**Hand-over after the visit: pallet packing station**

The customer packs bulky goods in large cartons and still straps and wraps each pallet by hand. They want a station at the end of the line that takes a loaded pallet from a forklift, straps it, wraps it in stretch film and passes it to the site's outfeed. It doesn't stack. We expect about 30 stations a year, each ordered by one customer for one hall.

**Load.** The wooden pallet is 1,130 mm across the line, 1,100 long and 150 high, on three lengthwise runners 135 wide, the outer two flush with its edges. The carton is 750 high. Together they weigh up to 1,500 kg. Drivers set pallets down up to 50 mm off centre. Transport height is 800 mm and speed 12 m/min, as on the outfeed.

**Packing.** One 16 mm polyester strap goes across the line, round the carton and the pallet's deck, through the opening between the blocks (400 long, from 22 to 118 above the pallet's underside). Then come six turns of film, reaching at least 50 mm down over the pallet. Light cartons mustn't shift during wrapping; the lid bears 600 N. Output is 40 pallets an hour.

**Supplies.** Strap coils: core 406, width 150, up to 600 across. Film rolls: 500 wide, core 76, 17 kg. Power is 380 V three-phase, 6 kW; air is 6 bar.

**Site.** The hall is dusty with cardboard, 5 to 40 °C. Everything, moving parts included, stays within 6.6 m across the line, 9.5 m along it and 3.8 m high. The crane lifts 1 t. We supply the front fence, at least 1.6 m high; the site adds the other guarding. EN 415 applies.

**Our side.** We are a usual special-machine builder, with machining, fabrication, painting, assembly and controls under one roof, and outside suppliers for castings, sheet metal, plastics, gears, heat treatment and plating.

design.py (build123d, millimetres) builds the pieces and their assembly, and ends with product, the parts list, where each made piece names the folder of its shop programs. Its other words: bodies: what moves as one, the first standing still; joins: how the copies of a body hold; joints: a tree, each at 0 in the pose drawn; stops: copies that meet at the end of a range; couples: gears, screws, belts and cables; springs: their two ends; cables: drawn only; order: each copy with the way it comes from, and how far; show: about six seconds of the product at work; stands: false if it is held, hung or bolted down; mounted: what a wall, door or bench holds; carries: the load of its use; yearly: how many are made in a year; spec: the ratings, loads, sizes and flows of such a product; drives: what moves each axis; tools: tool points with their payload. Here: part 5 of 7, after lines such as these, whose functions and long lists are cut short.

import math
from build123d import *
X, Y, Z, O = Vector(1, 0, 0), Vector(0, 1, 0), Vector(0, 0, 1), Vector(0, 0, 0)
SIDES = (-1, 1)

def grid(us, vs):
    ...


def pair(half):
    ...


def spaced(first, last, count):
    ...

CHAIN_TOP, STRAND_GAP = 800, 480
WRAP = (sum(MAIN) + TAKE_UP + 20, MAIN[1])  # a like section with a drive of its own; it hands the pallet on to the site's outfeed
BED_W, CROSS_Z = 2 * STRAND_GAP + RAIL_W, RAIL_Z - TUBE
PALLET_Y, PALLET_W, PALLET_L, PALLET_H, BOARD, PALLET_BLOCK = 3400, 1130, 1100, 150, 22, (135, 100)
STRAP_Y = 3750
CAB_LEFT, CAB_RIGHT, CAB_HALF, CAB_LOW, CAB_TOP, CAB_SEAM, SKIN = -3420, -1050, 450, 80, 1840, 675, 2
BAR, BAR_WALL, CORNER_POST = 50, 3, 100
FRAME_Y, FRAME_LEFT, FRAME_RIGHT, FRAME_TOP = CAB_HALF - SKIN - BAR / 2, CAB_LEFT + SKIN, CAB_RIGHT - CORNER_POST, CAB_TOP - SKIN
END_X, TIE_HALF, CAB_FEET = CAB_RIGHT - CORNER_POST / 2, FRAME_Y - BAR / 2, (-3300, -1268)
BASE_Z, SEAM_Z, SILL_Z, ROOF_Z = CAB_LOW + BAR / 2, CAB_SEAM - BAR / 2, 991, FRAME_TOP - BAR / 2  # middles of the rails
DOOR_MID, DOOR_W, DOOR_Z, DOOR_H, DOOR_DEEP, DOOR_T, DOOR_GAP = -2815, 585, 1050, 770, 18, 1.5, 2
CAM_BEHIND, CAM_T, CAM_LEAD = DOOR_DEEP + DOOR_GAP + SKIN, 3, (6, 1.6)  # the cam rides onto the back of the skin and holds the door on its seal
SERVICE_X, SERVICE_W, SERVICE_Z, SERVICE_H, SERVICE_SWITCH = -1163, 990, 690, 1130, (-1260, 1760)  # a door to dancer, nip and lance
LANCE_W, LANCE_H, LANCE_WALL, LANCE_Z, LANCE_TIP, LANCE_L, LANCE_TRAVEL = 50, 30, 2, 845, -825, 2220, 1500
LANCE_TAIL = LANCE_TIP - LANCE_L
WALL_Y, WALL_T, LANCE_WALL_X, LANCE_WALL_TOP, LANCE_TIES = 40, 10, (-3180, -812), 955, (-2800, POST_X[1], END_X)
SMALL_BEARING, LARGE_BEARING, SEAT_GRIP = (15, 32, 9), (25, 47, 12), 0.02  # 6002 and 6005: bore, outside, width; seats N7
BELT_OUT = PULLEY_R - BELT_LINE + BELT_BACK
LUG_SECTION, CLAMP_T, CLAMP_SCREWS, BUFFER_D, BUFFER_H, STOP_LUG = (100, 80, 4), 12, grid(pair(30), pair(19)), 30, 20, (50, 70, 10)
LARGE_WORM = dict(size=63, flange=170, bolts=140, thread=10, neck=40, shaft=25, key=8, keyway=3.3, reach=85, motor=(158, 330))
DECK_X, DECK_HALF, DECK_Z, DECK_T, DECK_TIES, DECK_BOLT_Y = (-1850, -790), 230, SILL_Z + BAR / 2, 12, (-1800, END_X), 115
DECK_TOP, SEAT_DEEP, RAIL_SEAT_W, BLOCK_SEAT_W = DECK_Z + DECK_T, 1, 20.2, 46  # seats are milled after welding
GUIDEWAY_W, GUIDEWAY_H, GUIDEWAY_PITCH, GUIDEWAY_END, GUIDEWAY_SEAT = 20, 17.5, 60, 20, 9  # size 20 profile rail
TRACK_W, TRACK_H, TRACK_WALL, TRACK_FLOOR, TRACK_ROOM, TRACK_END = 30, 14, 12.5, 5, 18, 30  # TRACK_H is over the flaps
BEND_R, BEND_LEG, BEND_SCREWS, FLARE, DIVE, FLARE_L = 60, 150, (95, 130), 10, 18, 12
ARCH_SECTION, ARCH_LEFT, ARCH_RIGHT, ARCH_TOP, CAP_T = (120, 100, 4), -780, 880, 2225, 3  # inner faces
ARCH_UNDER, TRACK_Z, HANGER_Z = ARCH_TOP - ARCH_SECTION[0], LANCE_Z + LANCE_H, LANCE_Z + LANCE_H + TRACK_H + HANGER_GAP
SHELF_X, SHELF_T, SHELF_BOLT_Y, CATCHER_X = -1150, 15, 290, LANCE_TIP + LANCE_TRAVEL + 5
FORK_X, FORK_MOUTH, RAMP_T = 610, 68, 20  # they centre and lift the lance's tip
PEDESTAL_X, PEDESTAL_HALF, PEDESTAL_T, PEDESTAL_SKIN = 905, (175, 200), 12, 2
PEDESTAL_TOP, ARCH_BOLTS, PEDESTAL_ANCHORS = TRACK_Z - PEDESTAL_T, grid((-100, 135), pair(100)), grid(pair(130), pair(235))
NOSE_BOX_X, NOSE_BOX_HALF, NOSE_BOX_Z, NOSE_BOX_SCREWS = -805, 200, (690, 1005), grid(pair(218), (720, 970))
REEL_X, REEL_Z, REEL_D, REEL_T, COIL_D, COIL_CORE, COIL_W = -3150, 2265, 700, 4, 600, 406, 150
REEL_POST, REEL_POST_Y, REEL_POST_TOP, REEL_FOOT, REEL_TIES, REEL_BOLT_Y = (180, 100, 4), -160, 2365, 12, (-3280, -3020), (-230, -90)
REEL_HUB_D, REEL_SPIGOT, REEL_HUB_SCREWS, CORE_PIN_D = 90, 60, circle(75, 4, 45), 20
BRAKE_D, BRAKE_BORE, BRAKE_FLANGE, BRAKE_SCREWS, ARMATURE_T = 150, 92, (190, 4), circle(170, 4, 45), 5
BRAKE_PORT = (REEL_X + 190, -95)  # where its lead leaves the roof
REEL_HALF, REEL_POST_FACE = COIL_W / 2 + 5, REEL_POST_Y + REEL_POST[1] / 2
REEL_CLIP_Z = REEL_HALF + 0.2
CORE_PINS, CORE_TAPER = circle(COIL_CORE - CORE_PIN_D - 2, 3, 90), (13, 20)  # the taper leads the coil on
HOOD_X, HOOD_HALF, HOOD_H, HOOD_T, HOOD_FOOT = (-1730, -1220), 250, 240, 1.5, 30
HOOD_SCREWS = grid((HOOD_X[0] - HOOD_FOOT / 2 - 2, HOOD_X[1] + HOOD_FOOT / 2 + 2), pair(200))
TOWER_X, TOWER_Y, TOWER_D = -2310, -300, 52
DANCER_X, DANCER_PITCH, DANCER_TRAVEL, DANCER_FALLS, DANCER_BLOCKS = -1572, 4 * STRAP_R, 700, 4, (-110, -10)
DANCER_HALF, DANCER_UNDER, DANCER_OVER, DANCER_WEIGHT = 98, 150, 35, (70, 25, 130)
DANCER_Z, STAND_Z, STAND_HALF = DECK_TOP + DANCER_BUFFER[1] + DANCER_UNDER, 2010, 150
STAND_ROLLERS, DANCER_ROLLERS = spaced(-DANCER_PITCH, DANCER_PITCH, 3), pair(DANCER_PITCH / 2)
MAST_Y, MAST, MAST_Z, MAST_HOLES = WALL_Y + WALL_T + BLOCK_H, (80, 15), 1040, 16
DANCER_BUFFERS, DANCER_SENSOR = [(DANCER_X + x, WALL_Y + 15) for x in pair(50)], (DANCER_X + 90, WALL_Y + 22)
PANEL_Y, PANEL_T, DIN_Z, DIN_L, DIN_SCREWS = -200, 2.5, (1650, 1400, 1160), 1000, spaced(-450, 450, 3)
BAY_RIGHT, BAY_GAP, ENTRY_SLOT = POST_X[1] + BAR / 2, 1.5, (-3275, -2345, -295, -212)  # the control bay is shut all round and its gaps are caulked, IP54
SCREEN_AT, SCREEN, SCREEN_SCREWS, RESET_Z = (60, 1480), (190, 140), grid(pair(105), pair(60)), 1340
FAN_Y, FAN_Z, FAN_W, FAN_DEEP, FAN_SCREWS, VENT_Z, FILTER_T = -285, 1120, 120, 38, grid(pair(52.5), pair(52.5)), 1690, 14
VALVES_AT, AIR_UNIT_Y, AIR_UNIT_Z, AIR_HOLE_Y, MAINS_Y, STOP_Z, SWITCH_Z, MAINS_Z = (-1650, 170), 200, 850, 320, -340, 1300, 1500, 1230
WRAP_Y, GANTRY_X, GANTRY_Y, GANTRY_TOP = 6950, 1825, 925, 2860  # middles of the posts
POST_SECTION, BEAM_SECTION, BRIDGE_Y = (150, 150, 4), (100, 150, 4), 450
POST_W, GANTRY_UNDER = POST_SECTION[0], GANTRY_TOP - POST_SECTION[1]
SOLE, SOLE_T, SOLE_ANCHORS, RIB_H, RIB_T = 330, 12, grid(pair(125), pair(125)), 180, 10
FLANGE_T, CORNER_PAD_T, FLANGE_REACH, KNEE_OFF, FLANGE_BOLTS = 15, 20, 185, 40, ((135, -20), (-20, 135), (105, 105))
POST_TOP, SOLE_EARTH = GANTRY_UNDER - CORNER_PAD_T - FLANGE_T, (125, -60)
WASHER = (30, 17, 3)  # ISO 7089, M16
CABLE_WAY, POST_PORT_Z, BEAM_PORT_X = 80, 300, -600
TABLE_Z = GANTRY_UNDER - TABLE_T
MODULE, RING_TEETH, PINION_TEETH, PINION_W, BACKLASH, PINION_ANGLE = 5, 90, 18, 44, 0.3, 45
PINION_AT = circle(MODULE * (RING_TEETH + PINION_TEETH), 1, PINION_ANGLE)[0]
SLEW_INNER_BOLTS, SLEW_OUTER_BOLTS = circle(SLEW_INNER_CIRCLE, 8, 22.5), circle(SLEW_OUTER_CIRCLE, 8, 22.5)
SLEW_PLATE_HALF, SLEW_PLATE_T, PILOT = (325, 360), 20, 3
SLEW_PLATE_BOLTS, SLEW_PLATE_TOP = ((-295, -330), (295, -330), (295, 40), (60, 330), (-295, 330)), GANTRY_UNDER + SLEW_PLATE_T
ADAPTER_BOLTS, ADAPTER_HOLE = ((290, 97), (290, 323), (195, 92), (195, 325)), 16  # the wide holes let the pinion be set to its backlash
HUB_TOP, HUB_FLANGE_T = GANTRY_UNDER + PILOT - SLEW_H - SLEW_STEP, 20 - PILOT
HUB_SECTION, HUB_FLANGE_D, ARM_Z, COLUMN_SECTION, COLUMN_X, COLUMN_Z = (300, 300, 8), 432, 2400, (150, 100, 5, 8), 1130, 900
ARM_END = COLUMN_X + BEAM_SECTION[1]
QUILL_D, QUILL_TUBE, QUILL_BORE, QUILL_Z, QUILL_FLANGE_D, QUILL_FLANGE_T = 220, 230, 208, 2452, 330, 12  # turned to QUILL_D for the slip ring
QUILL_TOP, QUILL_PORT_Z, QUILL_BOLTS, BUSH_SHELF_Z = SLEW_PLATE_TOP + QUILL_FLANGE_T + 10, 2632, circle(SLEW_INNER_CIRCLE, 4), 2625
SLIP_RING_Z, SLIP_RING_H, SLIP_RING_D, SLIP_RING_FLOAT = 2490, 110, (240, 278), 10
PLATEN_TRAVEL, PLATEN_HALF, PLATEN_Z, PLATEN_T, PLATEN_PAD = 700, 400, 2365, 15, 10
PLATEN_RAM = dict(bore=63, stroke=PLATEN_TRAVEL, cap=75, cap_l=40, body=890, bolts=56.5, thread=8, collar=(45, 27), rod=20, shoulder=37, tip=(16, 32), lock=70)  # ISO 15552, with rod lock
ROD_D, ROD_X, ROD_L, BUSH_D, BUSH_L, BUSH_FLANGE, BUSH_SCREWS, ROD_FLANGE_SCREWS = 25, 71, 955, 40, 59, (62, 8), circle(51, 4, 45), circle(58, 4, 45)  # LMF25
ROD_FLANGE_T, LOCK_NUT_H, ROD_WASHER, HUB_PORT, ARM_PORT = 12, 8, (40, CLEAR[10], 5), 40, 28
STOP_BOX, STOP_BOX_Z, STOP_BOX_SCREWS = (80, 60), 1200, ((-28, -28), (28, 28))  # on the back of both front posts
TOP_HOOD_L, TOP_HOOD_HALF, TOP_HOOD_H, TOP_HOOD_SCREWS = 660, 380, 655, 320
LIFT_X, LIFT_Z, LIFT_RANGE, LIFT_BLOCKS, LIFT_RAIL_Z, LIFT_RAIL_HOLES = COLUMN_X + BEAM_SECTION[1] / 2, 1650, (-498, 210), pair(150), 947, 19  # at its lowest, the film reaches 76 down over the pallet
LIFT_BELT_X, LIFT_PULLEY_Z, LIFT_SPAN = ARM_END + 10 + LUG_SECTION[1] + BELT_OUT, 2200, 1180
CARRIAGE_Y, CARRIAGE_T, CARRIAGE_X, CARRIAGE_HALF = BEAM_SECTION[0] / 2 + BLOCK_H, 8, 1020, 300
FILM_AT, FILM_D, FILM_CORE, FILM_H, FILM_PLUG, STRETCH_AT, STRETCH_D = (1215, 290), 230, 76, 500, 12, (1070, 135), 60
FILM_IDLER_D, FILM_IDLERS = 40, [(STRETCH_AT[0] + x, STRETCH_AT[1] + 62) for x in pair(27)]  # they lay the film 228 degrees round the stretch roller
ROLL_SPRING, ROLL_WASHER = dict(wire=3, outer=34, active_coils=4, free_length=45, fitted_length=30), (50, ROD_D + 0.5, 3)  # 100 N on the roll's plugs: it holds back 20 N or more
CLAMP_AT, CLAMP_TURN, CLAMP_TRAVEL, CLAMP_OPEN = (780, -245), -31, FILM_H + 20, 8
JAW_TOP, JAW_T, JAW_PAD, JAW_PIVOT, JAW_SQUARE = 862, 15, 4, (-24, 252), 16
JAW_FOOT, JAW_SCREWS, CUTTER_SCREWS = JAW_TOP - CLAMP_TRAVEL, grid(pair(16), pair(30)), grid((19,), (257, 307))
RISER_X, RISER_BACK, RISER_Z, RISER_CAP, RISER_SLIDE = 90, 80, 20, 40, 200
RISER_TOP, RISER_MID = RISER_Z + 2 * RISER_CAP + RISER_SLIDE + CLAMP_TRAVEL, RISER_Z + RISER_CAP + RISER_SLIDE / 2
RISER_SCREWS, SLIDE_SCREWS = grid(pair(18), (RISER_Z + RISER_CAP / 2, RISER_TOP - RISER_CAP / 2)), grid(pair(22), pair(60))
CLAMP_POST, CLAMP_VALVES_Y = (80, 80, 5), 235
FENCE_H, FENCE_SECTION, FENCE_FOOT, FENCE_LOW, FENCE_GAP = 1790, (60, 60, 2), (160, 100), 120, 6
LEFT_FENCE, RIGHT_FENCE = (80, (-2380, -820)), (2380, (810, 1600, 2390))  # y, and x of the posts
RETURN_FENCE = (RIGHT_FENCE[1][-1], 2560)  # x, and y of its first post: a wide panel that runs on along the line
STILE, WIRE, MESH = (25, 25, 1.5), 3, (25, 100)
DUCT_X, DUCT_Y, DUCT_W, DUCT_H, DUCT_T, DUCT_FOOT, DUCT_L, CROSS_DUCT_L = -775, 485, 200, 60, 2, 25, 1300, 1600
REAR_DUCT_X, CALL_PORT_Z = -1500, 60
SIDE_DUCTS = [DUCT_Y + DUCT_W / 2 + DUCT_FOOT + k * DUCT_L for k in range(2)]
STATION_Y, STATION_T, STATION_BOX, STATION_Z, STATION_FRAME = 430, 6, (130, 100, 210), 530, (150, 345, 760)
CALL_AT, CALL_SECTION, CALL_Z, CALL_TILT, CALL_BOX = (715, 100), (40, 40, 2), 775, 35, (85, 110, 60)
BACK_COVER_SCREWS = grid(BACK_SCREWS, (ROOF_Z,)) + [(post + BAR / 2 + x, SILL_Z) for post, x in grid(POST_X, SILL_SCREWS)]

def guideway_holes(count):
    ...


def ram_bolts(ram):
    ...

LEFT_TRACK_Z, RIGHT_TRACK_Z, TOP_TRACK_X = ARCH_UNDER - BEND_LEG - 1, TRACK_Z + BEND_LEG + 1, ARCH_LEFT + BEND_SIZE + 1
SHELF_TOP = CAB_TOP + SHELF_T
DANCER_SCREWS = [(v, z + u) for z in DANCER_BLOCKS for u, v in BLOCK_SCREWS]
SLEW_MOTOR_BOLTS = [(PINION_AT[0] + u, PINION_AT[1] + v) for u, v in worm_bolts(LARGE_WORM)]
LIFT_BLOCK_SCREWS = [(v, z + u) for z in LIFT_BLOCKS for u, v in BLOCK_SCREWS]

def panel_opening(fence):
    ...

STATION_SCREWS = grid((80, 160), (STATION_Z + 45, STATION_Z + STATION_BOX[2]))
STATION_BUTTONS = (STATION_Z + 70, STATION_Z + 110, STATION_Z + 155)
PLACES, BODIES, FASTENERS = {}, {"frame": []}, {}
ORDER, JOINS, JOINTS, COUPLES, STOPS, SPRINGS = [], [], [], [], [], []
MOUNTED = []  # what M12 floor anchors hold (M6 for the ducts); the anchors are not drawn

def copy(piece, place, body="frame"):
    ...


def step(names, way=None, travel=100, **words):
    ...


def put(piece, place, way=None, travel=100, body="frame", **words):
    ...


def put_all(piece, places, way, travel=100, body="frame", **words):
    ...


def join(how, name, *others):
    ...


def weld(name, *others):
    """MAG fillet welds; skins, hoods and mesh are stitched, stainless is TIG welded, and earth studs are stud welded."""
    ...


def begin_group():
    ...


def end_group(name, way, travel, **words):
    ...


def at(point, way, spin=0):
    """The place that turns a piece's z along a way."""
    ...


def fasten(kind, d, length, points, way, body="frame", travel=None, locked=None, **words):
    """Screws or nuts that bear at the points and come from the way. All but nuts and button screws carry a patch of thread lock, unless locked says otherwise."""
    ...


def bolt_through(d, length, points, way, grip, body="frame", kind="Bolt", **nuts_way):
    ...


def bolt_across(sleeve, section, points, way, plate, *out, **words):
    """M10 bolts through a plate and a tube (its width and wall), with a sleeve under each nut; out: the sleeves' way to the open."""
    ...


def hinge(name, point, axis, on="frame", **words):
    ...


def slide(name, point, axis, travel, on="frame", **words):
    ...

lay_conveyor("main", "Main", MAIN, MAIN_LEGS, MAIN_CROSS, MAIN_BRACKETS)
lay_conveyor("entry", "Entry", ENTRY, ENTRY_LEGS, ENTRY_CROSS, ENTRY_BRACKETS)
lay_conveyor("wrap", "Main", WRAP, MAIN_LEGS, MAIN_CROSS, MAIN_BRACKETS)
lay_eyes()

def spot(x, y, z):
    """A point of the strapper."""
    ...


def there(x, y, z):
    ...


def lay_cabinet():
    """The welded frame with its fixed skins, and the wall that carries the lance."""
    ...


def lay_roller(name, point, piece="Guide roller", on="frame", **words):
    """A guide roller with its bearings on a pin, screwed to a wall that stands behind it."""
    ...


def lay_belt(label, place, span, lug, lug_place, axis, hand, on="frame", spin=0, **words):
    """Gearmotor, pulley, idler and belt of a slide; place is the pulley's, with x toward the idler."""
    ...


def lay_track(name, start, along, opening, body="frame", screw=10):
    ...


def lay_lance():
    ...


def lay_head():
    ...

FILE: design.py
def lay_arch():
    put("Nose box", there(CAB_RIGHT + SKIN, 0, NOSE_BOX_Z[0]), None, path=[(12, 0, 0), (0, 0, -400)])
    bolt_through(5, 12, [spot(CAB_RIGHT + 2 * SKIN, y, z) for y, z in NOSE_BOX_SCREWS], X, 2 * SKIN, kind="Button screw")
    base = put("Pedestal base", there(PEDESTAL_X, 0, 0), Z)
    shells = [weld(put("Pedestal shell", there(PEDESTAL_X, 0, PEDESTAL_T) * Rot(0, 0, angle), Z), base) for angle in (0, 180)]
    weld(*shells)
    weld(put("Pedestal top", there(PEDESTAL_X, 0, PEDESTAL_TOP), Z), *shells)
    MOUNTED.append(base)
    half = ARCH_SECTION[0] / 2
    begin_group()
    beam = put("Arch beam", there(ARCH_LEFT, 0, ARCH_TOP - half))
    for piece, plate, side, x, z, origin in (("Left upright", "Arch shelf", -1, ARCH_LEFT - half, SHELF_TOP, (ARCH_LEFT, 0, CAB_TOP)), ("Right upright", "Arch foot", 1, ARCH_RIGHT + half, TRACK_Z, (PEDESTAL_X, 0, PEDESTAL_TOP))):
        upright = weld(put(piece, there(x, 0, z), side * X), beam)
        weld(put("Arch cap", there(x, 0, ARCH_TOP - CAP_T), Z), upright)
        foot = weld(put(plate, there(*origin), -Z), upright)
    weld(put("Lance ramp", there(FORK_X, 0, LANCE_Z), -Z), foot)
    end_group("arch", Z, 1500)
    fasten("Bolt", 12, 25, [spot(PEDESTAL_X + x, y, TRACK_Z) for x, y in ARCH_BOLTS], Z)
    bolt_across("Tie sleeve", (BAR, BAR_WALL), [spot(END_X, y, SHELF_TOP) for y in pair(SHELF_BOLT_Y)], Z, SHELF_T + SKIN)
    for x, z, inward, up in ((ARCH_LEFT, HANGER_Z, X, Z), (ARCH_LEFT, ARCH_UNDER, X, -Z), (ARCH_RIGHT, ARCH_UNDER, -Z, -X), (ARCH_RIGHT, TRACK_Z, -X, Z)):
        put("Lance bend" if z == HANGER_Z else "Track bend", Plane(spot(x, 0, z), x_dir=inward, z_dir=inward.cross(up)).location, inward)
        fasten("Countersunk screw", 4, 10, [spot(x, 0, z) + inward * TRACK_FLOOR + up * y for y in BEND_SCREWS], inward)
    lay_track("Left", spot(ARCH_LEFT, 0, LEFT_TRACK_Z), -Z, X)
    lay_track("Top", spot(TOP_TRACK_X, 0, ARCH_UNDER), X, -Z)
    lay_track("Right", spot(ARCH_RIGHT, 0, RIGHT_TRACK_Z), Z, -X)
    lay_track("Catcher", spot(CATCHER_X, 0, TRACK_Z), X, Z)


def lay_hood(label, centre, long, screws):
    begin_group()
    wrap = put(f"{label} hood", Pos(centre))
    for side in SIDES:
        weld(put(f"{label} hood end", Pos(centre + X * side * long / 2) * Rot(0, 0, 90 - 90 * side), side * X), wrap)
    end_group(f"{label.lower()} hood", Z, 700)
    feet = [centre + Vector(x, y, HOOD_T) for x, y in grid(pair(long / 2 + HOOD_FOOT / 2 + 2), pair(screws))]
    fasten("Button screw", 5, 12, feet, Z)
    return feet


def lay_dancer():
    upright = lambda z: Plane(spot(DANCER_X, MAST_Y, z), x_dir=Z, z_dir=-Y).location
    out = [(0, 0, 200), (-500, 0, 0), (0, 700, 0)]
    buffers = put_all("Dancer buffer", [there(x, y, DECK_TOP) for x, y in DANCER_BUFFERS], Z, 15)
    through_wall("Dancer sensor", spot(*DANCER_SENSOR, DECK_TOP), Z, DECK_T, "Eye nut")
    put("Dancer rail", upright(MAST_Z), Z, 1000)
    fasten("Cap screw", 5, 20, [spot(DANCER_X, MAST_Y - GUIDEWAY_SEAT, MAST_Z + z) for z in guideway_holes(MAST_HOLES)], -Y, path=[(0, -60, 0), (0, 0, 1100)])
    put_all("Dancer rail block", [upright(DANCER_Z + z) for z in DANCER_BLOCKS], Z, 1000, "dancer")
    begin_group()
    plate = put("Dancer plate", there(DANCER_X, WALL_Y, DANCER_Z), body="dancer")
    weld(plate, *put_all("Dancer weight", [there(DANCER_X + x, WALL_Y + WALL_T, DANCER_Z - DANCER_UNDER) for x in pair(DANCER_HALF - DANCER_WEIGHT[0] / 2)], Y, body="dancer"))
    end_group("dancer", None, 0, path=[(0, -45, 0), *out])
    fasten("Cap screw", 5, 16, [spot(DANCER_X + x, WALL_Y, DANCER_Z + z) for x, z in DANCER_SCREWS], -Y, "dancer")
    for k, x in enumerate(DANCER_ROLLERS):
        lay_roller(f"dancer roller {k + 1}", spot(DANCER_X + x, 0, DANCER_Z), on="dancer", path=[(0, -110, 0), *out])
    slide("dancer", spot(DANCER_X, MAST_Y, DANCER_Z), Z, (0, DANCER_TRAVEL), holds_by="load")
    STOPS.extend({"joint": "dancer", "at": end, "between": [plate, stop]} for end, stop in ((0, buffers[0]), (DANCER_TRAVEL, "Roller stand-1")))


def lay_reel():
    centre = spot(REEL_X, 0, REEL_Z)
    place, wide = at(centre, Y), LARGE_BEARING[2]
    begin_group()
    post = put("Reel post", there(REEL_X, REEL_POST_Y, CAB_TOP + REEL_FOOT))
    weld(post, put("Reel foot", there(REEL_X, REEL_POST_Y, CAB_TOP), -Z), put("Reel post cap", there(REEL_X, REEL_POST_Y, REEL_POST_TOP - CAP_T), Z), put("Reel spindle", place, Y, 150))
    end_group("reel post", Z, 100)
    bolt_across("Tie sleeve", (BAR, BAR_WALL), [spot(x, y, CAB_TOP + REEL_FOOT) for x, y in grid(REEL_TIES, REEL_BOLT_Y)], Z, REEL_FOOT + SKIN)
    brake = put("Brake field", at(spot(REEL_X, REEL_POST_FACE, REEL_Z), Y), Y, 220)
    fasten("Button screw", 6, 10, [spot(REEL_X + x, REEL_POST_FACE + BRAKE_FLANGE[1], REEL_Z + z) for x, z in BRAKE_SCREWS], Y, locked=True)
    begin_group()
    hub = put("Reel hub", place, body="reel")
    for side in SIDES:
        seat = place * Pos(0, 0, -REEL_HALF if side < 0 else REEL_HALF - wide)
        join("press", step([copy("Large bearing outer ring", seat, "reel"), copy("Large bearing inner ring", seat)], side * Y, 30)[0], hub)
    put("Reel flange", place * Pos(0, 0, -COIL_W / 2 - REEL_T), -Y, 30, "reel")
    armature = put("Brake armature", place * Pos(0, 0, -COIL_W / 2 - REEL_T - ARMATURE_T), -Y, 30, "reel")
    fasten("Button screw", 6, 20, [(place * Pos(x, y, -COIL_W / 2 - REEL_T - ARMATURE_T)).position for x, y in REEL_HUB_SCREWS], -Y, "reel", locked=True)
    put_all("Core pin", [place * Pos(x, y, 0) for x, y in CORE_PINS], Y, 50, "reel")
    fasten("Button screw", 8, 16, [(place * Pos(x, y, -COIL_W / 2 - REEL_T)).position for x, y in CORE_PINS], -Y, "reel", locked=True)
    end_group("reel", Y, 200)
    put("Large circlip", place * Pos(0, 0, REEL_CLIP_Z), Y, 10)
    put("Strap coil", place * Pos(0, 0, -COIL_W / 2), Y, 200, "reel")
    put("Reel flange", place * Pos(0, 0, COIL_W / 2), Y, 30, "reel")
    put_all("Star knob", [place * Pos(x, y, COIL_W / 2 + REEL_T) for x, y in CORE_PINS], Y, 30, "reel")
    hinge("reel", centre, -Y, holds_by=[brake, armature])
    for k, x in enumerate(STAND_ROLLERS):
        lay_roller(f"strap roller {k + 1}", spot(DANCER_X + x, 0, STAND_Z))
    feet = lay_hood("Strap", spot(sum(HOOD_X) / 2, 0, CAB_TOP), HOOD_X[1] - HOOD_X[0], HOOD_SCREWS[1][1])
    fasten("Nut", 5, 0, [foot - Z * (HOOD_T + SKIN) for foot in feet], -Z)


# On the three control rails: piece, rail, places along it; width, height and depth
DEVICES = [("Isolator", 0, (-430,), (54, 80, 70)), ("Circuit breaker", 0, (-350, -290), (54, 85, 70)), ("Contactor", 0, (-220, -170), (45, 80, 90)), ("Power supply", 0, (-90,), (100, 125, 125)),
           ("Safety relay", 0, (125,), (45, 100, 115)), ("Controller", 0, (280,), (200, 100, 80)), ("Inverter", 1, (-400, -300, -200, -100, 100, 200, 300), (72, 150, 140)), ("Terminal row", 2, pair(250), (400, 55, 48)),
           ("Circuit protector", 0, (65,), (36, 100, 100)), ("Sealer contactor", 1, (400, 460), (45, 80, 90)), ("Solid-state relay", 0, (455, 485), (24, 90, 80))]


def device_at(piece, k=0):
    _, rail, xs, _ = next(row for row in DEVICES if row[0] == piece)
    return spot(DOOR_MID + xs[k], PANEL_Y, DIN_Z[rail])


def through_wall(piece, point, way, wall=SKIN, nut="Switch nut", body="frame", **nuts_way):
    put(piece, at(point, way), way, 60, body)
    put(nut, at(point - way * wall, -way), -way, 60, body, **nuts_way)


def lay_controls():
    for name, point, side in DOOR_LOCKS:
        turned = at(point, -Y, 90 + 90 * side)
        housing, handle = ("Service lock housing", "Service lock insert") if name == "service door" else ("Lock housing", "Lock handle")
        step([copy(housing, at(point, -Y), name), copy(handle, turned, f"{name} lock")], -Y, 40)
        put("Switch nut", at(point + Y * DOOR_T, Y), Y, 40, name)
        put("Lock cam", turned * Pos(0, 0, -CAM_BEHIND), Y, 20, f"{name} lock")
        fasten("Bolt", 6, 10, [point + Y * (CAM_BEHIND + CAM_T)], Y, f"{name} lock")
        hinge(f"{name} lock", point, Y, name, range=[0, 90])
    rails = put_all("Control rail", [there(DOOR_MID, PANEL_Y, z) for z in DIN_Z], -Y, 30)
    bolt_through(5, 10, [spot(DOOR_MID + x, PANEL_Y - 1, z) for x, z in grid(DIN_SCREWS, DIN_Z)], -Y, 1 + PANEL_T, kind="Button screw")
    doors_open = {part: (side * 2 * DOOR_W, -100 - 400 * (name == "service door"), 1200 * (name == "service door")) for name, _, side in DOOR_LOCKS for part in BODIES[name] + BODIES[f"{name} lock"]}
    for piece, rail, xs, _ in DEVICES:
        join("clamp", rails[rail], *put_all(piece, [Pos(device_at(piece, k)) for k in range(len(xs))], -Y, 300, aside=doors_open))
    join("glue", "Front skin-1", *put_all("Door seal", [there(DOOR_MID + x, -CAB_HALF, DOOR_Z + DOOR_H / 2) for x in pair(DOOR_W / 2 + DOOR_GAP)], -Y, 60, aside=doors_open))
    put("Cable entry", there(0, 0, DECK_Z), Z, 10)
    switch = spot(SERVICE_SWITCH[0], -CAB_HALF, SERVICE_SWITCH[1])
    put("Door switch", at(switch, -Y), -Y, 70, aside=doors_open)
    put("Eye nut", at(switch + Y * SKIN, Y), Y, 60)
    put("Operator panel", at(spot(CAB_LEFT, *SCREEN_AT), -X), -X)
    bolt_through(5, 16, [spot(CAB_LEFT - 6, SCREEN_AT[0] + y, SCREEN_AT[1] + z) for y, z in SCREEN_SCREWS], -X, 6 + SKIN, kind="Button screw", path=[(100, 0, 0), (0, 700, 0)])
    for piece, y in zip(("Reset button", "Start button"), pair(40)):
        through_wall(piece, spot(CAB_LEFT, SCREEN_AT[0] + y, RESET_Z), -X)
    by_the_door = dict(path=[(100, 0, 0), (0, -400, 0)], aside=doors_open)
    through_wall("Emergency stop", spot(CAB_LEFT, MAINS_Y, STOP_Z), -X, **by_the_door)
    through_wall("Main switch", spot(CAB_LEFT, MAINS_Y, SWITCH_Z), -X, **by_the_door)
    through_wall("Mains gland", spot(CAB_LEFT, MAINS_Y, MAINS_Z), -X, nut="Gland nut", **by_the_door)
    put("Air unit", there(CAB_LEFT, AIR_UNIT_Y, AIR_UNIT_Z), -X)
    bolt_through(5, 12, [spot(CAB_LEFT - 4, AIR_UNIT_Y + y, AIR_UNIT_Z) for y in pair(40)], -X, 4 + SKIN, kind="Button screw")
    put("Small grommet", at(spot(CAB_LEFT, AIR_HOLE_Y, AIR_UNIT_Z), -X), -X, 10)
    put("Small grommet", there(*BRAKE_PORT, CAB_TOP), Z, 10)
    put("Cabinet fan", at(spot(CAB_LEFT + SKIN, FAN_Y, FAN_Z), X), path=[(85, 0, 0), (0, 0, 60), (0, -300, 0)], aside=doors_open)
    put_all("Filter", [at(spot(CAB_LEFT, FAN_Y, z), -X) for z in (FAN_Z, VENT_Z)], -X)
    fasten("Button screw", 5, 25, [spot(CAB_LEFT - FILTER_T, FAN_Y + y, FAN_Z + z) for y, z in FAN_SCREWS], -X)
    bolt_through(5, 25, [spot(CAB_LEFT - FILTER_T, FAN_Y + y, VENT_Z + z) for y, z in FAN_SCREWS], -X, FILTER_T + SKIN, kind="Button screw", **by_the_door)
    step([copy("Tower pole", there(TOWER_X, TOWER_Y, CAB_TOP))] + [copy(f"{colour} lamp", there(TOWER_X, TOWER_Y, CAB_TOP + 195 + 68 * k)) for k, colour in enumerate(("Green", "Clear", "Red"))], Z)
    put("Tower nut", at(spot(TOWER_X, TOWER_Y, FRAME_TOP), -Z), path=[(0, 0, -90), (-40, 0, 0), (0, -400, 0)], aside=doors_open)
    put("Back cover", there(FRAME_LEFT, CAB_HALF - SKIN / 2, CAB_SEAM - 8), Y)
    fasten("Button screw", 6, 16, [spot(x, CAB_HALF, z) for x, z in BACK_COVER_SCREWS], Y)


LANCE_STOPS, DOOR_LOCKS = [(LANCE_TAIL - BUFFER_H, X), (LANCE_TAIL + LUG_SECTION[0] + LANCE_TRAVEL + BUFFER_H, -X)], []
lay_cabinet()
LANCE_MOTOR = lay_lance()
HEAD_CYLINDER, FEED_MOTOR = lay_head()
lay_dancer()
lay_arch()
lay_reel()
lay_controls()


def aloft(x, y, z):
    """A point of the gantry."""
    return Vector(x, WRAP_Y + y, z)


def lay_gantry():
    corners = [Pos(aloft(x * GANTRY_X, y * GANTRY_Y, 0)) * Rot(0, 0, angle) for x, y, angle in ((-1, -1, 0), (1, -1, 90), (1, 1, 180), (-1, 1, 270))]
    for k, corner in enumerate(corners):
        begin_group()
        sole = put("Sole plate", corner)
        post = weld(put(("Cable post", "Stop post", "Gantry post", "Gantry post")[k], corner * Pos(0, 0, SOLE_T), Z), sole)
        for rib in put_all("Post rib", [corner * Rot(0, 0, angle) * Pos(POST_W / 2, 0, SOLE_T) for angle in range(0, 360, 90)], Z):
            weld(rib, post, sole)
        flange = weld(put("Post flange", corner * Pos(0, 0, POST_TOP + FLANGE_T), Z), post)
        for rib in put_all("Post rib", [corner * Rot(0, 0, angle) * Pos(POST_W / 2, side * KNEE_OFF, POST_TOP) * Rot(180, 0, 0) for angle, side in ((0, 1), (90, -1))], -Z):
            weld(rib, post, flange)
        if not k:
            weld(put("Earth stud", corner * Pos(*SOLE_EARTH, SOLE_T), Z, 20), sole)
        end_group(f"post {k + 1}", Z, 100)
        MOUNTED.append(sole)
    z, end = GANTRY_UNDER + POST_W / 2, GANTRY_X + POST_W / 2 - CAP_T
    begin_group()
    beams = [put(piece, Pos(aloft(0, y, z)), Z) for piece, y in zip(("Front gantry beam", "Rear gantry beam"), pair(GANTRY_Y))]
    sides = put_all("Side beam", [Pos(aloft(x, GANTRY_Y - POST_W / 2, z)) for x in pair(GANTRY_X)], Z, 200)
    bridges = put_all("Bridge beam", [Pos(aloft(POST_W / 2 - GANTRY_X, y, z)) for y in pair(BRIDGE_Y)], Z, 200)
    for side_beam in sides:
        weld(side_beam, *beams, *bridges)
    for (beam, y), side in grid(zip(beams, pair(GANTRY_Y)), SIDES):
        weld(put("Gantry beam cap", at(aloft(side * end, y, z), side * X), side * X), beam)
    for corner, beam, side_beam in zip(corners, (0, 0, 1, 1), (0, 1, 1, 0)):
        weld(put("Corner pad", corner * Pos(0, 0, GANTRY_UNDER), -Z), beams[beam], sides[side_beam])
    weld(put("Drive table", Pos(aloft(0, 0, TABLE_Z)), -Z), *bridges)
    end_group("top frame", Z, 100)
    for corner in corners:
        inward = (corner * Pos(300, 300, 0)).position - corner.position
        seats = [corner * Pos(x, y, POST_TOP - WASHER[2]) for x, y in FLANGE_BOLTS]
        put_all("Flange washer", seats, -Z, 10)
        fasten("Bolt", 16, 35, [seat.position for seat in seats], -Z, path=[(0, 0, -250), tuple(inward)])
    for x in pair(GANTRY_X):
        place = at(aloft(x, POST_W / 2 - GANTRY_Y, STOP_BOX_Z), Y)
        step([copy("Stop box", place), copy("Gantry stop", place * Pos(0, 0, STOP_BOX[1]))], Y)
        fasten("Button screw", 5, 12, [(place * Pos(u, v, 6)).position for u, v in STOP_BOX_SCREWS], Y, travel=70)
    put("Post grommet", at(aloft(POST_W / 2 - GANTRY_X, -GANTRY_Y, POST_PORT_Z), X), X, 12)
    put("Post grommet", at(aloft(BEAM_PORT_X, POST_W / 2 - GANTRY_Y, z), Y), Y, 12)


def lay_arm():
    put("Slew plate", Pos(aloft(0, 0, GANTRY_UNDER)), Z, 200)
    fasten("Bolt", 12, 35, [aloft(x, y, SLEW_PLATE_TOP) for x, y in SLEW_PLATE_BOLTS], Z)
    _, ring = step([copy("Slewing inner ring", Pos(aloft(0, 0, GANTRY_UNDER + PILOT))), copy("Slewing gear ring", Pos(aloft(0, 0, HUB_TOP)), "arm")], -Z)
    fasten("Bolt", 10, 40, [aloft(x, y, SLEW_PLATE_TOP) for x, y in SLEW_INNER_BOLTS], Z)
    begin_group()
    quill = put("Quill", Pos(aloft(0, 0, QUILL_Z)))
    weld(quill, put("Quill flange", Pos(aloft(0, 0, SLEW_PLATE_TOP)), Z), put("Quill floor", Pos(aloft(0, 0, QUILL_Z)), -Z))
    weld(quill, *put_all("Bushing shelf", [Pos(aloft(0, 0, BUSH_SHELF_Z)) * Rot(0, 0, angle) for angle in (0, 180)], Z, 150))
    for z, way, long in ((QUILL_Z - FLANGE_T, -Z, 20), (BUSH_SHELF_Z, Z, 16)):
        put_all("Ball bushing", [at(aloft(x, 0, z), -way) for x in pair(ROD_X)], way, 200)
        fasten("Cap screw", 5, long, [aloft(x + u, v, z) + way * BUSH_FLANGE[1] for x in pair(ROD_X) for u, v in BUSH_SCREWS], way)
    ram = step([copy("Platen cylinder", at(aloft(0, 0, QUILL_Z), -Z)), copy("Platen piston rod", at(aloft(0, 0, QUILL_Z), -Z), "platen")], Z, 400)
    fasten("Cap screw", 8, 30, [aloft(x, y, QUILL_Z - FLANGE_T) for x, y in ram_bolts(PLATEN_RAM)], -Z)
    end_group("quill", Z, 600)
    fasten("Bolt", 10, 25, [aloft(x, y, SLEW_PLATE_TOP + QUILL_FLANGE_T) for x, y in QUILL_BOLTS], Z)

    pinion_axis, towards_ring = ARM_MOTOR_PLACE.position, Rot(0, 0, PINION_ANGLE + 180)
    begin_group()
    put("Motor adapter", Pos(aloft(0, 0, SLEW_PLATE_TOP)))
    motor = step([copy("Arm gearmotor", ARM_MOTOR_PLACE), copy("Arm motor shaft", Pos(pinion_axis) * towards_ring * Rot(180, 0, 0), "pinion")], Z)
    fasten("Countersunk screw", 10, 25, [aloft(x, y, SLEW_PLATE_TOP) for x, y in SLEW_MOTOR_BOLTS], -Z)
    tip = pinion_axis - Z * LARGE_WORM["reach"]
    pinion = put("Pinion", Pos(tip - Z * 0.5) * towards_ring, -Z, 60, "pinion")
    put("Pinion washer", Pos(tip - Z * 3.5), -Z, 20, "pinion")
    fasten("Bolt", 8, 20, [tip - Z * 3.5], -Z, "pinion")
    end_group("arm drive", Z, 200)
    put_all("Adapter washer", [Pos(aloft(x, y, pinion_axis.Z)) for x, y in ADAPTER_BOLTS], Z, 10)
    fasten("Bolt", 12, 35, [aloft(x, y, pinion_axis.Z + 2.5) for x, y in ADAPTER_BOLTS], Z)
    step([copy("Slip ring stator", Pos(aloft(0, 0, SLIP_RING_Z))), copy("Slip ring rotor", Pos(aloft(0, 0, SLIP_RING_Z)), "arm")], -Z, 300)
    for side in SIDES:
        fasten("Set screw", 8, 16, [aloft(0, side * (QUILL_D / 2 + 16), SLIP_RING_Z + 10)], side * Y)

    begin_group()
    hub, z = put("Hub", Pos(aloft(0, 0, ARM_Z)), body="arm"), ARM_Z + BEAM_SECTION[1] / 2
    weld(put("Hub flange", Pos(aloft(0, 0, HUB_TOP)), Z, body="arm"), hub)
    for side, piece in zip(SIDES, ("Balance column", "Lift column")):
        arm = weld(put("Arm", Pos(aloft(side * HUB_SECTION[0] / 2, 0, z)) * Rot(0, 0, 90 - 90 * side), side * X, body="arm"), hub)
        weld(put("Arm cap", at(aloft(side * (ARM_END - CAP_T), 0, z), side * X), side * X, body="arm"), arm)
        post = weld(put(piece, Pos(aloft(side * LIFT_X, 0, COLUMN_Z)), -Z, body="arm"), arm)
        weld(put("Arm cap", at(aloft(side * LIFT_X, 0, COLUMN_Z), -Z, 90), -Z, body="arm"), post)
    for piece, level in (("Lift motor plate", LIFT_PULLEY_Z), ("Lift idler plate", LIFT_PULLEY_Z - LIFT_SPAN)):
        weld(put(piece, Pos(aloft(LIFT_BELT_X, -WALL_Y, level)), X, body="arm"), post)
    for level, way in LIFT_STOPS:
        weld(put("Stop lug", Plane(aloft(ARM_END, 0, level), x_dir=way.cross(X), z_dir=way).location, X, body="arm"), post)
    end_group("arm", None, 0, path=[(0, 0, -300), (0, 1500, 0)])
    fasten("Bolt", 10, 40, [aloft(x, y, HUB_TOP - HUB_FLANGE_T) for x, y in SLEW_OUTER_BOLTS], -Z, "arm", path=[(0, 0, -400), (0, 1500, 0)])
    fasten("Cap screw", 8, 20, [aloft(0, HUB_SECTION[0] / 2, SLIP_RING_Z + SLIP_RING_H / 2)], Y, "arm")
    put("Arm grommet", at(aloft(ARM_END, 0, z), X), X, 10, "arm")
    hinge("arm", aloft(0, 0, HUB_TOP), Z)
    hinge("pinion", pinion_axis, Z)
    COUPLES.append({"follows": "pinion", "drive": "arm", "ratio": -RING_TEETH / PINION_TEETH, "between": [pinion, ring]})

    top = PLATEN_Z + PLATEN_T
    put("Platen lock nut", at(aloft(0, 0, QUILL_Z - PLATEN_RAM["shoulder"]), -Z), -Z, 40, "platen")
    put("Rod flange", Pos(aloft(0, 0, top)), -Z, 50, "platen")
    put_all("Guide rod", [Pos(aloft(x, 0, top)) for x in pair(ROD_X)], -Z, 1000, "platen")
    join("glue", put("Platen", Pos(aloft(0, 0, PLATEN_Z)), -Z, 50, "platen"), put("Platen pad", Pos(aloft(0, 0, PLATEN_Z)), -Z, 50, "platen"))
    fasten("Cap screw", 6, 25, [aloft(x, y, PLATEN_Z) for x, y in ROD_FLANGE_SCREWS], -Z, "platen")
    fasten("Bolt", 10, 35, [aloft(x, 0, PLATEN_Z) for x in pair(ROD_X)], -Z, "platen")
    put_all("Rod washer", [Pos(aloft(x, 0, top + ROD_L)) for x in pair(ROD_X)], Z, 10, "platen")  # they catch the platen, should it ever leave its piston rod
    fasten("Bolt", 10, 25, [aloft(x, 0, top + ROD_L + ROD_WASHER[2]) for x in pair(ROD_X)], Z, "platen")
    slide("platen", aloft(0, 0, QUILL_Z), -Z, (0, PLATEN_TRAVEL))
    lay_hood("Top", aloft(0, 0, GANTRY_UNDER), TOP_HOOD_L, TOP_HOOD_SCREWS)
    return motor, ram


def lay_film_lift():
    face, floor = BEAM_SECTION[0] / 2, LIFT_Z - CARRIAGE_HALF + WALL_T
    upright = lambda z: Plane(aloft(LIFT_X, face, z), x_dir=Z, z_dir=Y).location
    put("Lift rail", upright(LIFT_RAIL_Z), Y, body="arm")
    fasten("Cap screw", 5, 16, [aloft(LIFT_X, face + GUIDEWAY_SEAT, LIFT_RAIL_Z + z) for z in guideway_holes(LIFT_RAIL_HOLES)], Y, "arm")
    step([copy("Lift rail block", upright(LIFT_Z + z), "film lift") for z in LIFT_BLOCKS], path=[(0, 0, 650), (0, 100, 0)])
    lug_place = Plane(aloft(LIFT_BELT_X - BELT_OUT, 0, LIFT_Z), x_dir=Z, z_dir=-X).location
    begin_group()
    plate = put("Film carriage", Pos(aloft(LIFT_X, CARRIAGE_Y, LIFT_Z)), body="film lift")
    lug = weld(put("Lift lug", lug_place, -Y, body="film lift"), plate)
    weld(put("Film shelf", Pos(aloft(*FILM_AT, floor - WALL_T)), Y, body="film lift"), plate)
    end_group("film carriage", Y, 200)
    fasten("Cap screw", 5, 14, [aloft(LIFT_X + x, CARRIAGE_Y + CARRIAGE_T, LIFT_Z + z) for x, z in LIFT_BLOCK_SCREWS], Y, "film lift")
    motor = lay_belt("Lift", Plane(aloft(LIFT_BELT_X, 0, LIFT_PULLEY_Z), x_dir=-Z, z_dir=Y).location, LIFT_SPAN, lug, lug_place, "film lift", 1, "arm")
    for (level, way), end in zip(LIFT_STOPS, LIFT_RANGE):
        STOPS.append({"joint": "film lift", "at": end, "between": [lug, put("Buffer", at(aloft(ARM_END + WALL_Y, 0, level), way), way, 15, "arm")]})
    slide("film lift", aloft(LIFT_X, CARRIAGE_Y, LIFT_Z), Z, LIFT_RANGE, "arm")
    put("Film spindle", Pos(aloft(*FILM_AT, floor)), Z, 30, "film lift")
    step([copy("Stretch axle", Pos(aloft(*STRETCH_AT, floor)), "film lift"), copy("Stretch roller", Pos(aloft(*STRETCH_AT, floor + 10.1)), "stretch roller")], Z, 30)
    for k, axis in enumerate(FILM_IDLERS):
        step([copy("Film idler axle", Pos(aloft(*axis, floor)), "film lift"), copy("Film idler", Pos(aloft(*axis, floor + 10.1)), f"film idler {k + 1}")], Z, 30)
        hinge(f"film idler {k + 1}", aloft(*axis, floor), Z, "film lift")
    fasten("Bolt", 10, 30, [aloft(*axis, floor - WALL_T) for axis in (FILM_AT, STRETCH_AT, *FILM_IDLERS)], -Z, "film lift")
    top = floor + FILM_H + 2 * FILM_PLUG
    put("Core plug", Pos(aloft(*FILM_AT, floor)), Z, 600, "film roll")
    put("Film roll", Pos(aloft(*FILM_AT, floor + FILM_PLUG)), Z, 600, "film roll")
    put("Core plug", at(aloft(*FILM_AT, top), -Z), Z, 100, "film roll")
    put("Roll washer", Pos(aloft(*FILM_AT, top)), Z, 100, "film lift")
    seat = aloft(*FILM_AT, top + ROLL_WASHER[2])
    collar = seat + Z * ROLL_SPRING["fitted_length"]
    SPRINGS.append({"copy": put("Roll spring", Pos(seat), Z, 100, "film lift"), "from": ["film lift", tuple(collar)], "to": ["film lift", tuple(seat)]})
    put("Roll collar", Pos(collar), Z, 50, "film lift")
    fasten("Set screw", 8, 16, [collar + Vector(ROD_D / 2 + 16, 0, 8)], X, "film lift")
    hinge("film roll", aloft(*FILM_AT, floor), Z, "film lift")
    hinge("stretch roller", aloft(*STRETCH_AT, floor), Z, "film lift")
    return motor


CLAMP_PLACE = Pos(aloft(*CLAMP_AT, 0)) * Rot(0, 0, CLAMP_TURN)


def at_clamp(x, y, z):
    return (CLAMP_PLACE * Pos(x, y, z)).position


def lay_film_clamp():
    """It holds the film's end for the first turn and sinks out of the wrap; after the last turn it rises, grips, cuts and blows the tail on."""
    back, lift, (x, z) = Y.rotate(Axis.Z, CLAMP_TURN), "clamp lift", JAW_PIVOT
    stand, shaft = CLAMP_PLACE * Pos(RISER_X, RISER_BACK + CLAMP_POST[1] / 2, 0), CLAMP_PLACE * Pos(x, WALL_T, z) * Rot(90, 0, 0)
    foot = put("Clamp foot", stand, Z)
    weld(put("Clamp post", stand * Pos(0, 0, SOLE_T), Z), foot)
    MOUNTED.append(foot)
    put("Clamp valves", CLAMP_PLACE * Pos(RISER_X, CLAMP_VALVES_Y, SOLE_T), Z)
    fasten("Cap screw", 5, 30, [at_clamp(RISER_X + u, CLAMP_VALVES_Y, SOLE_T + 20) for u in pair(50)], Z)
    riser = step([copy("Riser body", CLAMP_PLACE * Pos(RISER_X, 0, 0)), copy("Riser slide", CLAMP_PLACE * Pos(RISER_X, 0, RISER_MID), lift)], -back)
    fasten("Cap screw", 6, 35, [at_clamp(RISER_X + u, RISER_BACK - 28, v) for u, v in RISER_SCREWS], -back, travel=90)
    begin_group()
    plate = put("Clamp plate", CLAMP_PLACE, body=lift)
    fixed = weld(put("Fixed jaw", CLAMP_PLACE, -back, body=lift), plate)
    join("glue", put("Jaw pad", CLAMP_PLACE, -back, body=lift), fixed)
    actuator = step([copy("Jaw actuator", shaft, lift), copy("Jaw shaft", shaft, "film clamp")], back)
    fasten("Countersunk screw", 8, 20, [at_clamp(x + u, 0, z + v) for u, v in JAW_SCREWS], -back, lift)
    put("Moving jaw", CLAMP_PLACE * Pos(x, -1, z), -back, 30, "film clamp")
    put("Pinion washer", at(at_clamp(x, -1 - JAW_T, z), -back), -back, 20, "film clamp")
    fasten("Bolt", 8, 20, [at_clamp(x, -4 - JAW_T, z)], -back, "film clamp")
    put("Film cutter", CLAMP_PLACE, -back, body=lift)
    fasten("Cap screw", 6, 50, [at_clamp(u, -JAW_T - 40, v) for u, v in CUTTER_SCREWS], -back, lift)
    end_group("film clamp", None, 0, path=[tuple(-back * 10), (0, 0, 900)])
    fasten("Cap screw", 6, 20, [at_clamp(RISER_X + u, 0, RISER_MID + v) for u, v in SLIDE_SCREWS], -back, lift)
    slide(lift, at_clamp(RISER_X, WALL_T, RISER_MID), Z, (0, CLAMP_TRAVEL))
    hinge("film clamp", shaft.position, -back, lift, range=[0, CLAMP_OPEN])
    return riser, actuator


def lay_fence(label, fence, name, frame=Location()):
    y, xs = fence
    clamps, front = [], (frame * Pos(-Y)).position - frame.position
    for x in xs:
        foot = put("Fence foot", frame * Pos(x, y, 0) * Rot(0, 0, 90), Z)
        post = weld(put("Fence post", frame * Pos(x, y, SOLE_T), Z), foot)
        MOUNTED.append(foot)
        clamps.append([put("Panel clamp", frame * Pos(x, y, FENCE_LOW + 70), Z, FENCE_H), put("Post cap", frame * Pos(x, y, FENCE_H + 5), Z)])
        join("clamp", post, *clamps[-1])
    for k, x in enumerate(xs[:-1]):
        x0, wide, tube_w = x + FENCE_SECTION[0] / 2 + FENCE_GAP + STILE[0], panel_opening(fence), STILE[0]
        levels = spaced(FENCE_LOW + tube_w / 2, FENCE_H - tube_w / 2, 3)
        begin_group()
        stiles = put_all("Fence stile", [frame * Pos(u, y, FENCE_LOW) for u in (x0 - tube_w / 2, x0 + wide + tube_w / 2)], front)
        rails = put_all(f"{label} fence rail", [frame * Pos(x0, y, z) for z in levels], front)
        for mesh, *edges in zip(put_all(f"{label} mesh", [frame * Pos(x0, y, z + tube_w / 2) for z in levels[:2]], front), rails, rails[1:]):
            weld(mesh, *edges)
        end_group(f"{name} panel {k + 1}", Z, FENCE_H)
        for stile, held_by in zip(stiles, clamps[k:]):
            join("clamp", weld(stile, *rails), *held_by)

def lay_fittings():
    MOUNTED.extend(put("Side duct", Pos(DUCT_X, y, 0), Z, 70) for y in SIDE_DUCTS)
    MOUNTED.extend(put_all("Cross duct", [Pos(DUCT_X + DUCT_W / 2, DUCT_Y, 0) * Rot(0, 0, 90), Pos(REAR_DUCT_X, STRAP_Y + CAB_HALF + 20, 0)], Z, 70))
    buttons = [copy(piece, at((BED_W / 2 + 120 + STATION_BOX[0] / 2, STATION_Y + STATION_T + STATION_BOX[1] / 2, z), X)) for piece, z in zip(("Push button", "Push button", "Station stop"), STATION_BUTTONS)]
    step([copy("Station box", Pos(BED_W / 2, STATION_Y + STATION_T, 0)), *buttons], Y, 30)
    fasten("Button screw", 6, 16, [(BED_W / 2 + x, STATION_Y, z) for x, z in STATION_SCREWS], -Y)
    foot, slope = put("Call post foot", Pos(*CALL_AT, 0), Z), Pos(*CALL_AT, CALL_Z) * Rot(0, CALL_TILT, 0)
    post = weld(put("Call post", Pos(*CALL_AT, SOLE_T), Z), foot)
    weld(put("Call plate", slope, Z), post)
    MOUNTED.append(foot)
    put("Small grommet", at((CALL_AT[0], CALL_AT[1] + CALL_SECTION[1] / 2, CALL_PORT_Z), Y), Y, 10)
    up = Z.rotate(Axis.Y, CALL_TILT)
    step([copy("Call box base", slope * Pos(0, 0, CAP_T)), copy("Call box lid", slope * Pos(0, 0, CAP_T + CALL_BOX[2] / 2))], up, 30)
    fasten("Button screw", 5, 16, [(slope * Pos(0, y, 0)).position for y in pair(42)], -up)


ARM_MOTOR_PLACE = at(aloft(*PINION_AT, SLEW_PLATE_TOP + FLANGE_T), -Z, 180)
LIFT_STOPS = [(LIFT_Z + end + side * (LUG_SECTION[0] / 2 + BUFFER_H), -side * Z) for end, side in zip(LIFT_RANGE, SIDES)]
lay_gantry()
ARM_MOTOR, PLATEN_CYLINDER = lay_arm()
LIFT_MOTOR = lay_film_lift()
RISER, JAW_ACTUATOR = lay_film_clamp()
lay_fence("Wide", LEFT_FENCE, "left")
lay_fence("Narrow", RIGHT_FENCE, "right")
lay_fence("Wide", LEFT_FENCE, "return", Pos(*RETURN_FENCE, 0) * Rot(0, 0, 90) * Pos(-LEFT_FENCE[1][0], -LEFT_FENCE[0], 0))
lay_fittings()


def lay_load():
    """It lies on the chains, which carry it along by friction"""
    pallet = put("Pallet", Pos(0, PALLET_Y, CHAIN_TOP), Z, 60, "pallet")
    join("rests", put("Carton", Pos(0, PALLET_Y, CHAIN_TOP + PALLET_H), Z, 60, "pallet"), pallet)
    slide("pallet", (0, PALLET_Y, CHAIN_TOP), Y, (0, sum(WRAP) - PALLET_Y - PALLET_L), loose=True)


lay_load()


# ---------------------------------------------------------------- cables, hoses and the strap

CABLES, ENTRY_HOLES = [], []
POWER, MULTICORE, SIGNAL, WIRE_D, HOSE, BEND_FACTOR = 9, 8, 6, 5, 8, 4  # diameters; bend radius over diameter
EARTH = "#9ab820 rubber"
UNDER_PANEL, OVER_BRIDGE = SILL_Z - 6, GANTRY_TOP + 40  # levels at which cables cross


def cable(d, corners, body="frame", finish="black rubber", then=None):
    """A run through rounded corners on one body; then: the body and corners where it goes on after a free loop."""
    through = []
    for on, points in ((body, corners), *([then] if then else [])):
        points = [Vector(point) for point in points]
        ways = [(b - a).normalized() for a, b in zip(points, points[1:])]
        marks = [(points[0], ways[0])]
        x0, x1, y0, y1 = ENTRY_SLOT
        ENTRY_HOLES.extend((a.X, a.Y, d) for a, b in zip(points, points[1:]) if (a.Z - DECK_Z) * (b.Z - DECK_Z) < 0 and x0 < a.X < x1 and y0 < a.Y - STRAP_Y < y1)
        for corner, arrive, leave in zip(points[1:], ways, ways[1:]):
            reach = max(max(BEND_FACTOR * d, 20) * math.tan(math.radians(arrive.get_angle(leave)) / 2), 4)
            marks += [(corner - arrive * reach, arrive), (corner + leave * reach, leave)]
        through += [[on, tuple(point), tuple(way)] for point, way in [*marks, (points[-1], ways[-1])]]
    CABLES.append({"d": d, "finish": finish, "through": through})


def terminal(piece, k, side, u=0, out=25):
    """A terminal on top of a control unit (side 1) or under it (-1)."""
    high = next(row for row in DEVICES if row[0] == piece)[3][1]
    return device_at(piece, k) + Vector(u, -out, side * high / 2)


def field(u):
    """The terminal under the rows at u from the panel's middle."""
    return terminal("Terminal row", u > 0, -1, u - math.copysign(250, u))


def output(k):
    return terminal("Inverter", k, -1, out=75)


def level(point, z):
    return Vector(point.X, point.Y, z)


def motor_leads(place, worm):
    """Where the power cable enters a worm gearmotor's terminal box, and the encoder's its cowl; both come along its x."""
    size, (d, long) = worm["size"], worm["motor"]
    mid = -worm["neck"] - 0.9 * size
    return [(place * Pos(1.6 * size + x, size + y, mid)).position for x, y in ((0.3 * long + 0.28 * d, 0.64 * d), (long, 0))]


def to_floor(start, lane, z):
    return [start, level(start, UNDER_PANEL), spot(start.X, lane, 800), spot(start.X, lane, z)]


def to_back(start, y):
    return [start, level(start, UNDER_PANEL), spot(start.X, y, UNDER_PANEL)]


def wire_panel():
    def link(a, b, rise, finish="black rubber"):
        z = max(a.Z, b.Z) + rise if rise > 0 else min(a.Z, b.Z) + rise
        cable(WIRE_D, [a, level(a, z), level(b, z), b], finish=finish)

    control, switch = "blue rubber", spot(CAB_LEFT + 45, MAINS_Y, SWITCH_Z)
    cable(14, [spot(CAB_LEFT - 330, MAINS_Y, 7), spot(CAB_LEFT - 130, MAINS_Y, 7), spot(CAB_LEFT - 130, MAINS_Y, MAINS_Z), spot(CAB_LEFT + 120, MAINS_Y, MAINS_Z),
               spot(CAB_LEFT + 120, MAINS_Y - 35, STOP_Z + 60), switch + X * 75, switch])
    link(switch + Vector(-10, 0, 10), terminal("Isolator", 0, 1), 60)
    for k, out in enumerate((15, 35)):
        link(terminal("Isolator", 0, -1, 0, out), terminal("Circuit breaker", k, -1, 0, out), -30)
    link(terminal("Circuit breaker", 0, 1, 0, 15), terminal("Contactor", 0, 1, 0, 15), 30)
    link(terminal("Circuit breaker", 1, 1, 0, 35), terminal("Power supply", 0, 1, 0, 35), 30)
    link(terminal("Contactor", 0, -1, -5), terminal("Contactor", 1, -1, 5), -30)
    supply = terminal("Contactor", 1, -1, 0, 45)
    cable(WIRE_D, [supply, level(supply, 1560), level(terminal("Inverter", 0, 1, 0, 45), 1560), terminal("Inverter", 0, 1, 0, 45)])
    for k in range(6):
        link(terminal("Inverter", k, 1, 20, 45), terminal("Inverter", k + 1, 1, -20, 45), 30)
        link(terminal("Inverter", k, 1, 20, 75), terminal("Inverter", k + 1, 1, -20, 75), 30, control)
    link(terminal("Power supply", 0, -1), terminal("Circuit protector", 0, -1, -8), -30, control)
    link(terminal("Circuit protector", 0, -1, 8), terminal("Safety relay", 0, -1), -30, control)
    link(terminal("Circuit protector", 0, -1, 0, 45), terminal("Controller", 0, -1, -60, 45), -30, control)
    for k, out in enumerate((55, 45)):
        link(terminal("Safety relay", 0, 1, 0, out), terminal("Contactor", k, 1, 0, out), 50, control)
    for start, end, z in ((terminal("Controller", 0, -1, -20, 45), terminal("Inverter", 6, 1, 20, 75), 1560), (terminal("Controller", 0, -1, 70), terminal("Terminal row", 1, 1, 50), 1260),
                          (terminal("Circuit protector", 0, -1, 10, 55), terminal("Sealer contactor", 0, 1, 0, 55), 1545), (terminal("Sealer contactor", 1, -1, 8, 40), terminal("Terminal row", 1, 1, 170), 1260),
                          *[(terminal("Safety relay", 0, -1, 10, 30 + 8 * k), terminal("Sealer contactor", k, 1, 0, 20), 1525 + 8 * k) for k in range(2)],
                          (terminal("Safety relay", 0, -1, 0, 65), terminal("Terminal row", 1, 1, -195), 1535), (terminal("Circuit protector", 0, -1, 0, 60), terminal("Terminal row", 0, 1, 195), 1535)):
        cable(WIRE_D, [start, level(start, z), level(end, z), end], finish=control)
    link(terminal("Sealer contactor", 0, -1), terminal("Sealer contactor", 1, -1, -8), -30, control)

    # Supply, command and output of the two solid-state relays: reel brake and hot wire
    relay = "Solid-state relay"
    link(terminal("Circuit protector", 0, 1, 0, 12), terminal(relay, 0, 1, 0, 12), 30, control)
    link(terminal("Sealer contactor", 1, -1, -15, 12), terminal(relay, 1, -1, 5, 12), -30, control)
    for k in range(2):
        link(terminal("Controller", 0, 1, 90 - 10 * k, 45), terminal(relay, k, 1, 0, 45), 30 + 10 * k, control)
        start, end, z = terminal(relay, k, -1, -5, 12), terminal("Terminal row", 1, 1, 110 + 10 * k, 12), 1580 - 10 * k
        cable(WIRE_D, [start, level(start, z), level(end, z), end], finish=control)
    stop, row, tower = spot(CAB_LEFT + 45, MAINS_Y, STOP_Z), terminal("Terminal row", 0, 1, -185), spot(TOWER_X, TOWER_Y, CAB_TOP - 16)
    cable(WIRE_D, [stop, stop + X * 40, level(row, 1250), row], finish=control)
    cable(SIGNAL, [tower, level(tower, 1760), level(terminal("Controller", 0, 1, 60), 1760), terminal("Controller", 0, 1, 60)])
    cable(WIRE_D, [field(-400), level(field(-400), 1085), spot(CAB_LEFT + 100, FAN_Y, 1085), spot(CAB_LEFT + SKIN + FAN_DEEP, FAN_Y, FAN_Z)], finish=control)
    for k, (y, z, deep) in enumerate(((*SCREEN_AT, 40), *[(SCREEN_AT[0] + u, RESET_Z, 45) for u in pair(40)])):
        start, lane = field(-140 + 15 * k), -130 + 12 * k
        cable(SIGNAL, [*to_back(start, lane), spot(start.X, lane, 1200), spot(CAB_LEFT + 110, lane, 1200), spot(CAB_LEFT + 110, y, z), spot(CAB_LEFT + deep, y, z)])
